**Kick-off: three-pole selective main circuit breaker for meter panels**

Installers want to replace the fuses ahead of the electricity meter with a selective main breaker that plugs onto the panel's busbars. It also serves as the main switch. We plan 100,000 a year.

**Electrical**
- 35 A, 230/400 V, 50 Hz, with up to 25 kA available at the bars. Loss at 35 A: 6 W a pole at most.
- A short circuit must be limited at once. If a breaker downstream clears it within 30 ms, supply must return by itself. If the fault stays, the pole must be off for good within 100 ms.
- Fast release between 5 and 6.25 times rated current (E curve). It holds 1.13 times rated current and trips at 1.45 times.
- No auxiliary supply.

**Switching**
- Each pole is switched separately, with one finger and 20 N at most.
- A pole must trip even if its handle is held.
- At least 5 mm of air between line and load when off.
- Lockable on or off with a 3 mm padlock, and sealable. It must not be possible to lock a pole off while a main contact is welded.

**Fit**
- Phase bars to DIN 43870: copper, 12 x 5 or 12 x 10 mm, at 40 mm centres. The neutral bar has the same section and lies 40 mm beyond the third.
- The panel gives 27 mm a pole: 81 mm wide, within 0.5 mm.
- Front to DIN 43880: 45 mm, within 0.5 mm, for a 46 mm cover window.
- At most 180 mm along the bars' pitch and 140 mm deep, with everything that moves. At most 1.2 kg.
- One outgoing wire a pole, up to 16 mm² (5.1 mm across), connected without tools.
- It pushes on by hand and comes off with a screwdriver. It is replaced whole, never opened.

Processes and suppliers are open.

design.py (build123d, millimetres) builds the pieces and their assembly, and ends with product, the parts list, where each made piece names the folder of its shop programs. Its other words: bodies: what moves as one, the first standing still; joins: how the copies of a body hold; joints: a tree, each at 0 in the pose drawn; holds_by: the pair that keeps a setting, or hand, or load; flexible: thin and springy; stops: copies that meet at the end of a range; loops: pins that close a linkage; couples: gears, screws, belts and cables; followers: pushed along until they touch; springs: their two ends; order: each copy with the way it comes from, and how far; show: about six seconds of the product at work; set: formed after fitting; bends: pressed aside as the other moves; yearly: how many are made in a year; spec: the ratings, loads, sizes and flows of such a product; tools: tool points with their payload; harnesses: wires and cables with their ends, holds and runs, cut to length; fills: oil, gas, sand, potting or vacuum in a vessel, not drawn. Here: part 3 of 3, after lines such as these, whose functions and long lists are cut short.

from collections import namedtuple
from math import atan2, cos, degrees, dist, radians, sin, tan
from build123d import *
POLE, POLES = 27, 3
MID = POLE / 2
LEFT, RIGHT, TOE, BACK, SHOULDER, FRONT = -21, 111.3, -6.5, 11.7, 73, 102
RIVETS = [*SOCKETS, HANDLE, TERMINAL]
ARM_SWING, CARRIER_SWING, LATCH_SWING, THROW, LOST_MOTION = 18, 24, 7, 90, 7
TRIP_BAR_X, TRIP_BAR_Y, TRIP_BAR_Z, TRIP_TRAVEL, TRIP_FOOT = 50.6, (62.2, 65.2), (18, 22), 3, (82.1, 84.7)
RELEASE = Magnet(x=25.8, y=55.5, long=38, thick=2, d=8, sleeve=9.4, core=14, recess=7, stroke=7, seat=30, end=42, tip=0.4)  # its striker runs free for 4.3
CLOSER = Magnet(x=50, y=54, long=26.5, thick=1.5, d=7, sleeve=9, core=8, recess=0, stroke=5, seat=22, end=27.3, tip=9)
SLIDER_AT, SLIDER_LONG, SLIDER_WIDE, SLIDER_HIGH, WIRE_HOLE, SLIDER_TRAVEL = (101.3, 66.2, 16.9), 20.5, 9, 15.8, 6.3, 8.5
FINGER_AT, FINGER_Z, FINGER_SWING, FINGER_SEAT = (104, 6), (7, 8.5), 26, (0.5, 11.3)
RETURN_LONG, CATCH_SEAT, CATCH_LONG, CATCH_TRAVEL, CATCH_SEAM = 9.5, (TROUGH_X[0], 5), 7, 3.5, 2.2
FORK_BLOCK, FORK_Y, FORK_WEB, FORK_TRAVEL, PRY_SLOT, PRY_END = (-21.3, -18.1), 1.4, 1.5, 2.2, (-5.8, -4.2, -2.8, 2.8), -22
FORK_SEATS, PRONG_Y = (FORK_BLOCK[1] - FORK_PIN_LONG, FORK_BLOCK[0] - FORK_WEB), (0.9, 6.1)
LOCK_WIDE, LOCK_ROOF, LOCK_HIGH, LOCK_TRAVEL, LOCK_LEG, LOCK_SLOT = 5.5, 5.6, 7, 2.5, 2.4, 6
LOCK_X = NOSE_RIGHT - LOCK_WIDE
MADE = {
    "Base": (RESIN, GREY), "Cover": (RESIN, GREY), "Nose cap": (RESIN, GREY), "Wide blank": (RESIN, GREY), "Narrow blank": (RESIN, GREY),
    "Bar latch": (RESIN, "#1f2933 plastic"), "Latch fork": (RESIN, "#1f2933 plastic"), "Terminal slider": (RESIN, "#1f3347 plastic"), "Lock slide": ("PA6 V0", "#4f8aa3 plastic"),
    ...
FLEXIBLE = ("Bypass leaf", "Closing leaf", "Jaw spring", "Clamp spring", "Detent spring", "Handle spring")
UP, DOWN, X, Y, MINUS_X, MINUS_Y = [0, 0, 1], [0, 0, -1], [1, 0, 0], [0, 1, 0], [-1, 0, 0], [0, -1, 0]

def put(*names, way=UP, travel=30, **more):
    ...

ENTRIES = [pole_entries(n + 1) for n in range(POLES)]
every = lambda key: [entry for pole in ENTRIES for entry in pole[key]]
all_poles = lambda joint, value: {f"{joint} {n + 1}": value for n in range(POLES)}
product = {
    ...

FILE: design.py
    "pieces": {**{name: {"folder": name.lower().replace(" ", "_"), "material": material, "finish": finish, **({"flexible": True} if name in FLEXIBLE else {})} for name, (material, finish) in MADE.items()},
               "Pivot pin": {"bought": "ISO2338 3x20"}, "Set screw": {"bought": "ISO4026 M2x4"},
               "Toggle pin": {"bought": "grooved pin 2 x 8, ISO 8742", "material": "steel", "finish": "steel", "grams": 0.2},
               "Fork pin": {"bought": "round head grooved pin 2.5 x 10, ISO 8746", "material": "steel", "finish": "blackened steel", "grams": 0.5},
               "Tail sleeving": {"bought": "braided glass-fibre sleeving 2.5 x 0.75, IEC 60684", "material": "fibreglass braid", "finish": "white fabric", "grams": 0.2, "flexible": True},
               "Coil pin": {"bought": "knurled solder pin 0.8 x 7, tinned", "material": "brass", "finish": "tin", "grams": 0.03},
               "Thermistor": {"bought": "PTC thermistor 265 V 25 ohm, coated disc 9 x 5", "material": "ceramic", "finish": "black plastic", "grams": 1},
               "Rivet": {"bought": "tubular rivet 3 x 0.5 x 81, DIN 7340, brass, grips 79", "material": "brass", "finish": "brass", "grams": 2.7, "set": True}},
    "bodies": {"frame": ["Base-1"], **{name: copies for pole in ENTRIES for name, copies in pole["bodies"].items()},
               "bar latch": ["Bar latch-1", "Fork pin-1"], "fork": ["Latch fork-1"], "lock": ["Lock slide-1", *[f"Lock bolt-{n + 1}" for n in range(POLES)]]},
    "joins": [*every("joins"), ["Fork pin-1", "Bar latch-1", "press"], *[[f"Rivet-{k + 1}", "Base-1", "stake"] for k in range(len(RIVETS))],
              *[["Lock slide-1", f"Lock bolt-{n + 1}", "snap"] for n in range(POLES)]],
    "joints": [*every("joints"),
               {"name": "bar latch", "type": "slide", "on": "frame", "moves": "bar latch", "at": [*CATCH_SEAT, POLE + MID], "axis": MINUS_X, "range": [0, CATCH_TRAVEL]},
               {"name": "fork", "type": "slide", "on": "bar latch", "moves": "fork", "at": [FORK_BLOCK[0], FORK_Y, POLE + MID], "axis": MINUS_X, "range": [0, FORK_TRAVEL]},
               {"name": "lock", "type": "slide", "on": "frame", "moves": "lock", "at": [LOCK_X, FRONT, POLE + MID], "axis": MINUS_X, "range": [0, LOCK_TRAVEL], "holds_by": ["Detent spring-2", "Lock bolt-2"]}],
    "stops": [*every("stops"), *[{"joint": "bar latch", "at": at, "between": ["Bar latch-1", "Base-2"]} for at in (0, CATCH_TRAVEL)],
              {"joint": "fork", "at": 0, "between": ["Latch fork-1", "Bar latch-1"]}, {"joint": "fork", "at": FORK_TRAVEL, "between": ["Latch fork-1", "Fork pin-1"]},
              *[{"joint": "lock", "at": at, "between": ["Lock slide-1", "Base-2"]} for at in (0, LOCK_TRAVEL)]],
    "loops": every("loops"), "couples": every("couples"), "followers": every("followers"), "harnesses": every("harnesses"),
    "springs": [*every("springs"), {"copy": "Catch spring-1", "from": ["frame", [*CATCH_SEAT, POLE + MID]], "to": ["bar latch", [CATCH_SEAT[0] + CATCH_LONG, CATCH_SEAT[1], POLE + MID]]},
                {"copy": "Fork spring-1", "from": ["bar latch", [FORK_SEATS[0], FORK_Y, POLE + MID]], "to": ["fork", [FORK_SEATS[1], FORK_Y, POLE + MID]]}],
    "bends": [[f"Detent spring-{n + 1}", f"Lock bolt-{n + 1}"] for n in range(POLES)],
    "fills": [{"in": f"Resistor case-{n + 1}", "of": "potting", "litres": 0.0045} for n in range(POLES)],  # ceramic cement
    "order": [*every("order"), put("@pole 1"), put("@pole 2"), *[put(name, way=MINUS_X) for name in ("Latch fork-1", "Fork spring-1", "Fork pin-1")], put("@pole 3"),
              put(*[f"Rivet-{k + 1}" for k in range(len(RIVETS))], travel=90), put("Lock slide-1", way=Y)],
    "show": [{"move": {**all_poles("slider", SLIDER_TRAVEL), **all_poles("finger", -FINGER_SWING), "bar latch": CATCH_TRAVEL}, "seconds": 0.7},  # plugged on and wired
             {"move": {**all_poles("slider", 0), **all_poles("finger", 0), "bar latch": 0}, "seconds": 0.5},
             {"move": all_poles("striker", RELEASE.stroke), "seconds": 0.3},  # a fault downstream: open and close again
             {"move": {**all_poles("striker", 0), **all_poles("closer", CLOSER.stroke)}, "seconds": 0.3},
             *[{"move": all_poles(joint, value), "seconds": seconds} for joint, value, seconds in (
                 ("closer", 0, 0.2), ("trip", TRIP_TRAVEL, 0.6), ("handle", THROW, 1.2), ("trip", 0, 0.2), ("handle", 0, 1.2))],  # an overload: trip, reset and on
             {"move": {"lock": LOCK_TRAVEL}, "seconds": 0.4}, {"move": {"lock": 0}, "seconds": 0.3}],
    "spec": {"volts": 400, "amps": 35, "hz": 50, "ka": 25, "watts_lost": 15, "grams": 1000,
             "hot": {f"{piece}-{n + 1}": 140 for piece in ("Resistor", "Resistor case") for n in range(POLES)},  # the block after a lasting fault; inside its cement the wire reaches 600 for a moment
             "mates": [[f"{piece}-{n + 1}", "busbar 12x5 or 12x10 at 40"] for piece in ("Jaw clip", "Neutral finger") for n in range(POLES)],
             "swap": {"pull": Y, "grip": "Cover-2", "release": "bar latch", "live": False, "tools": True}}}
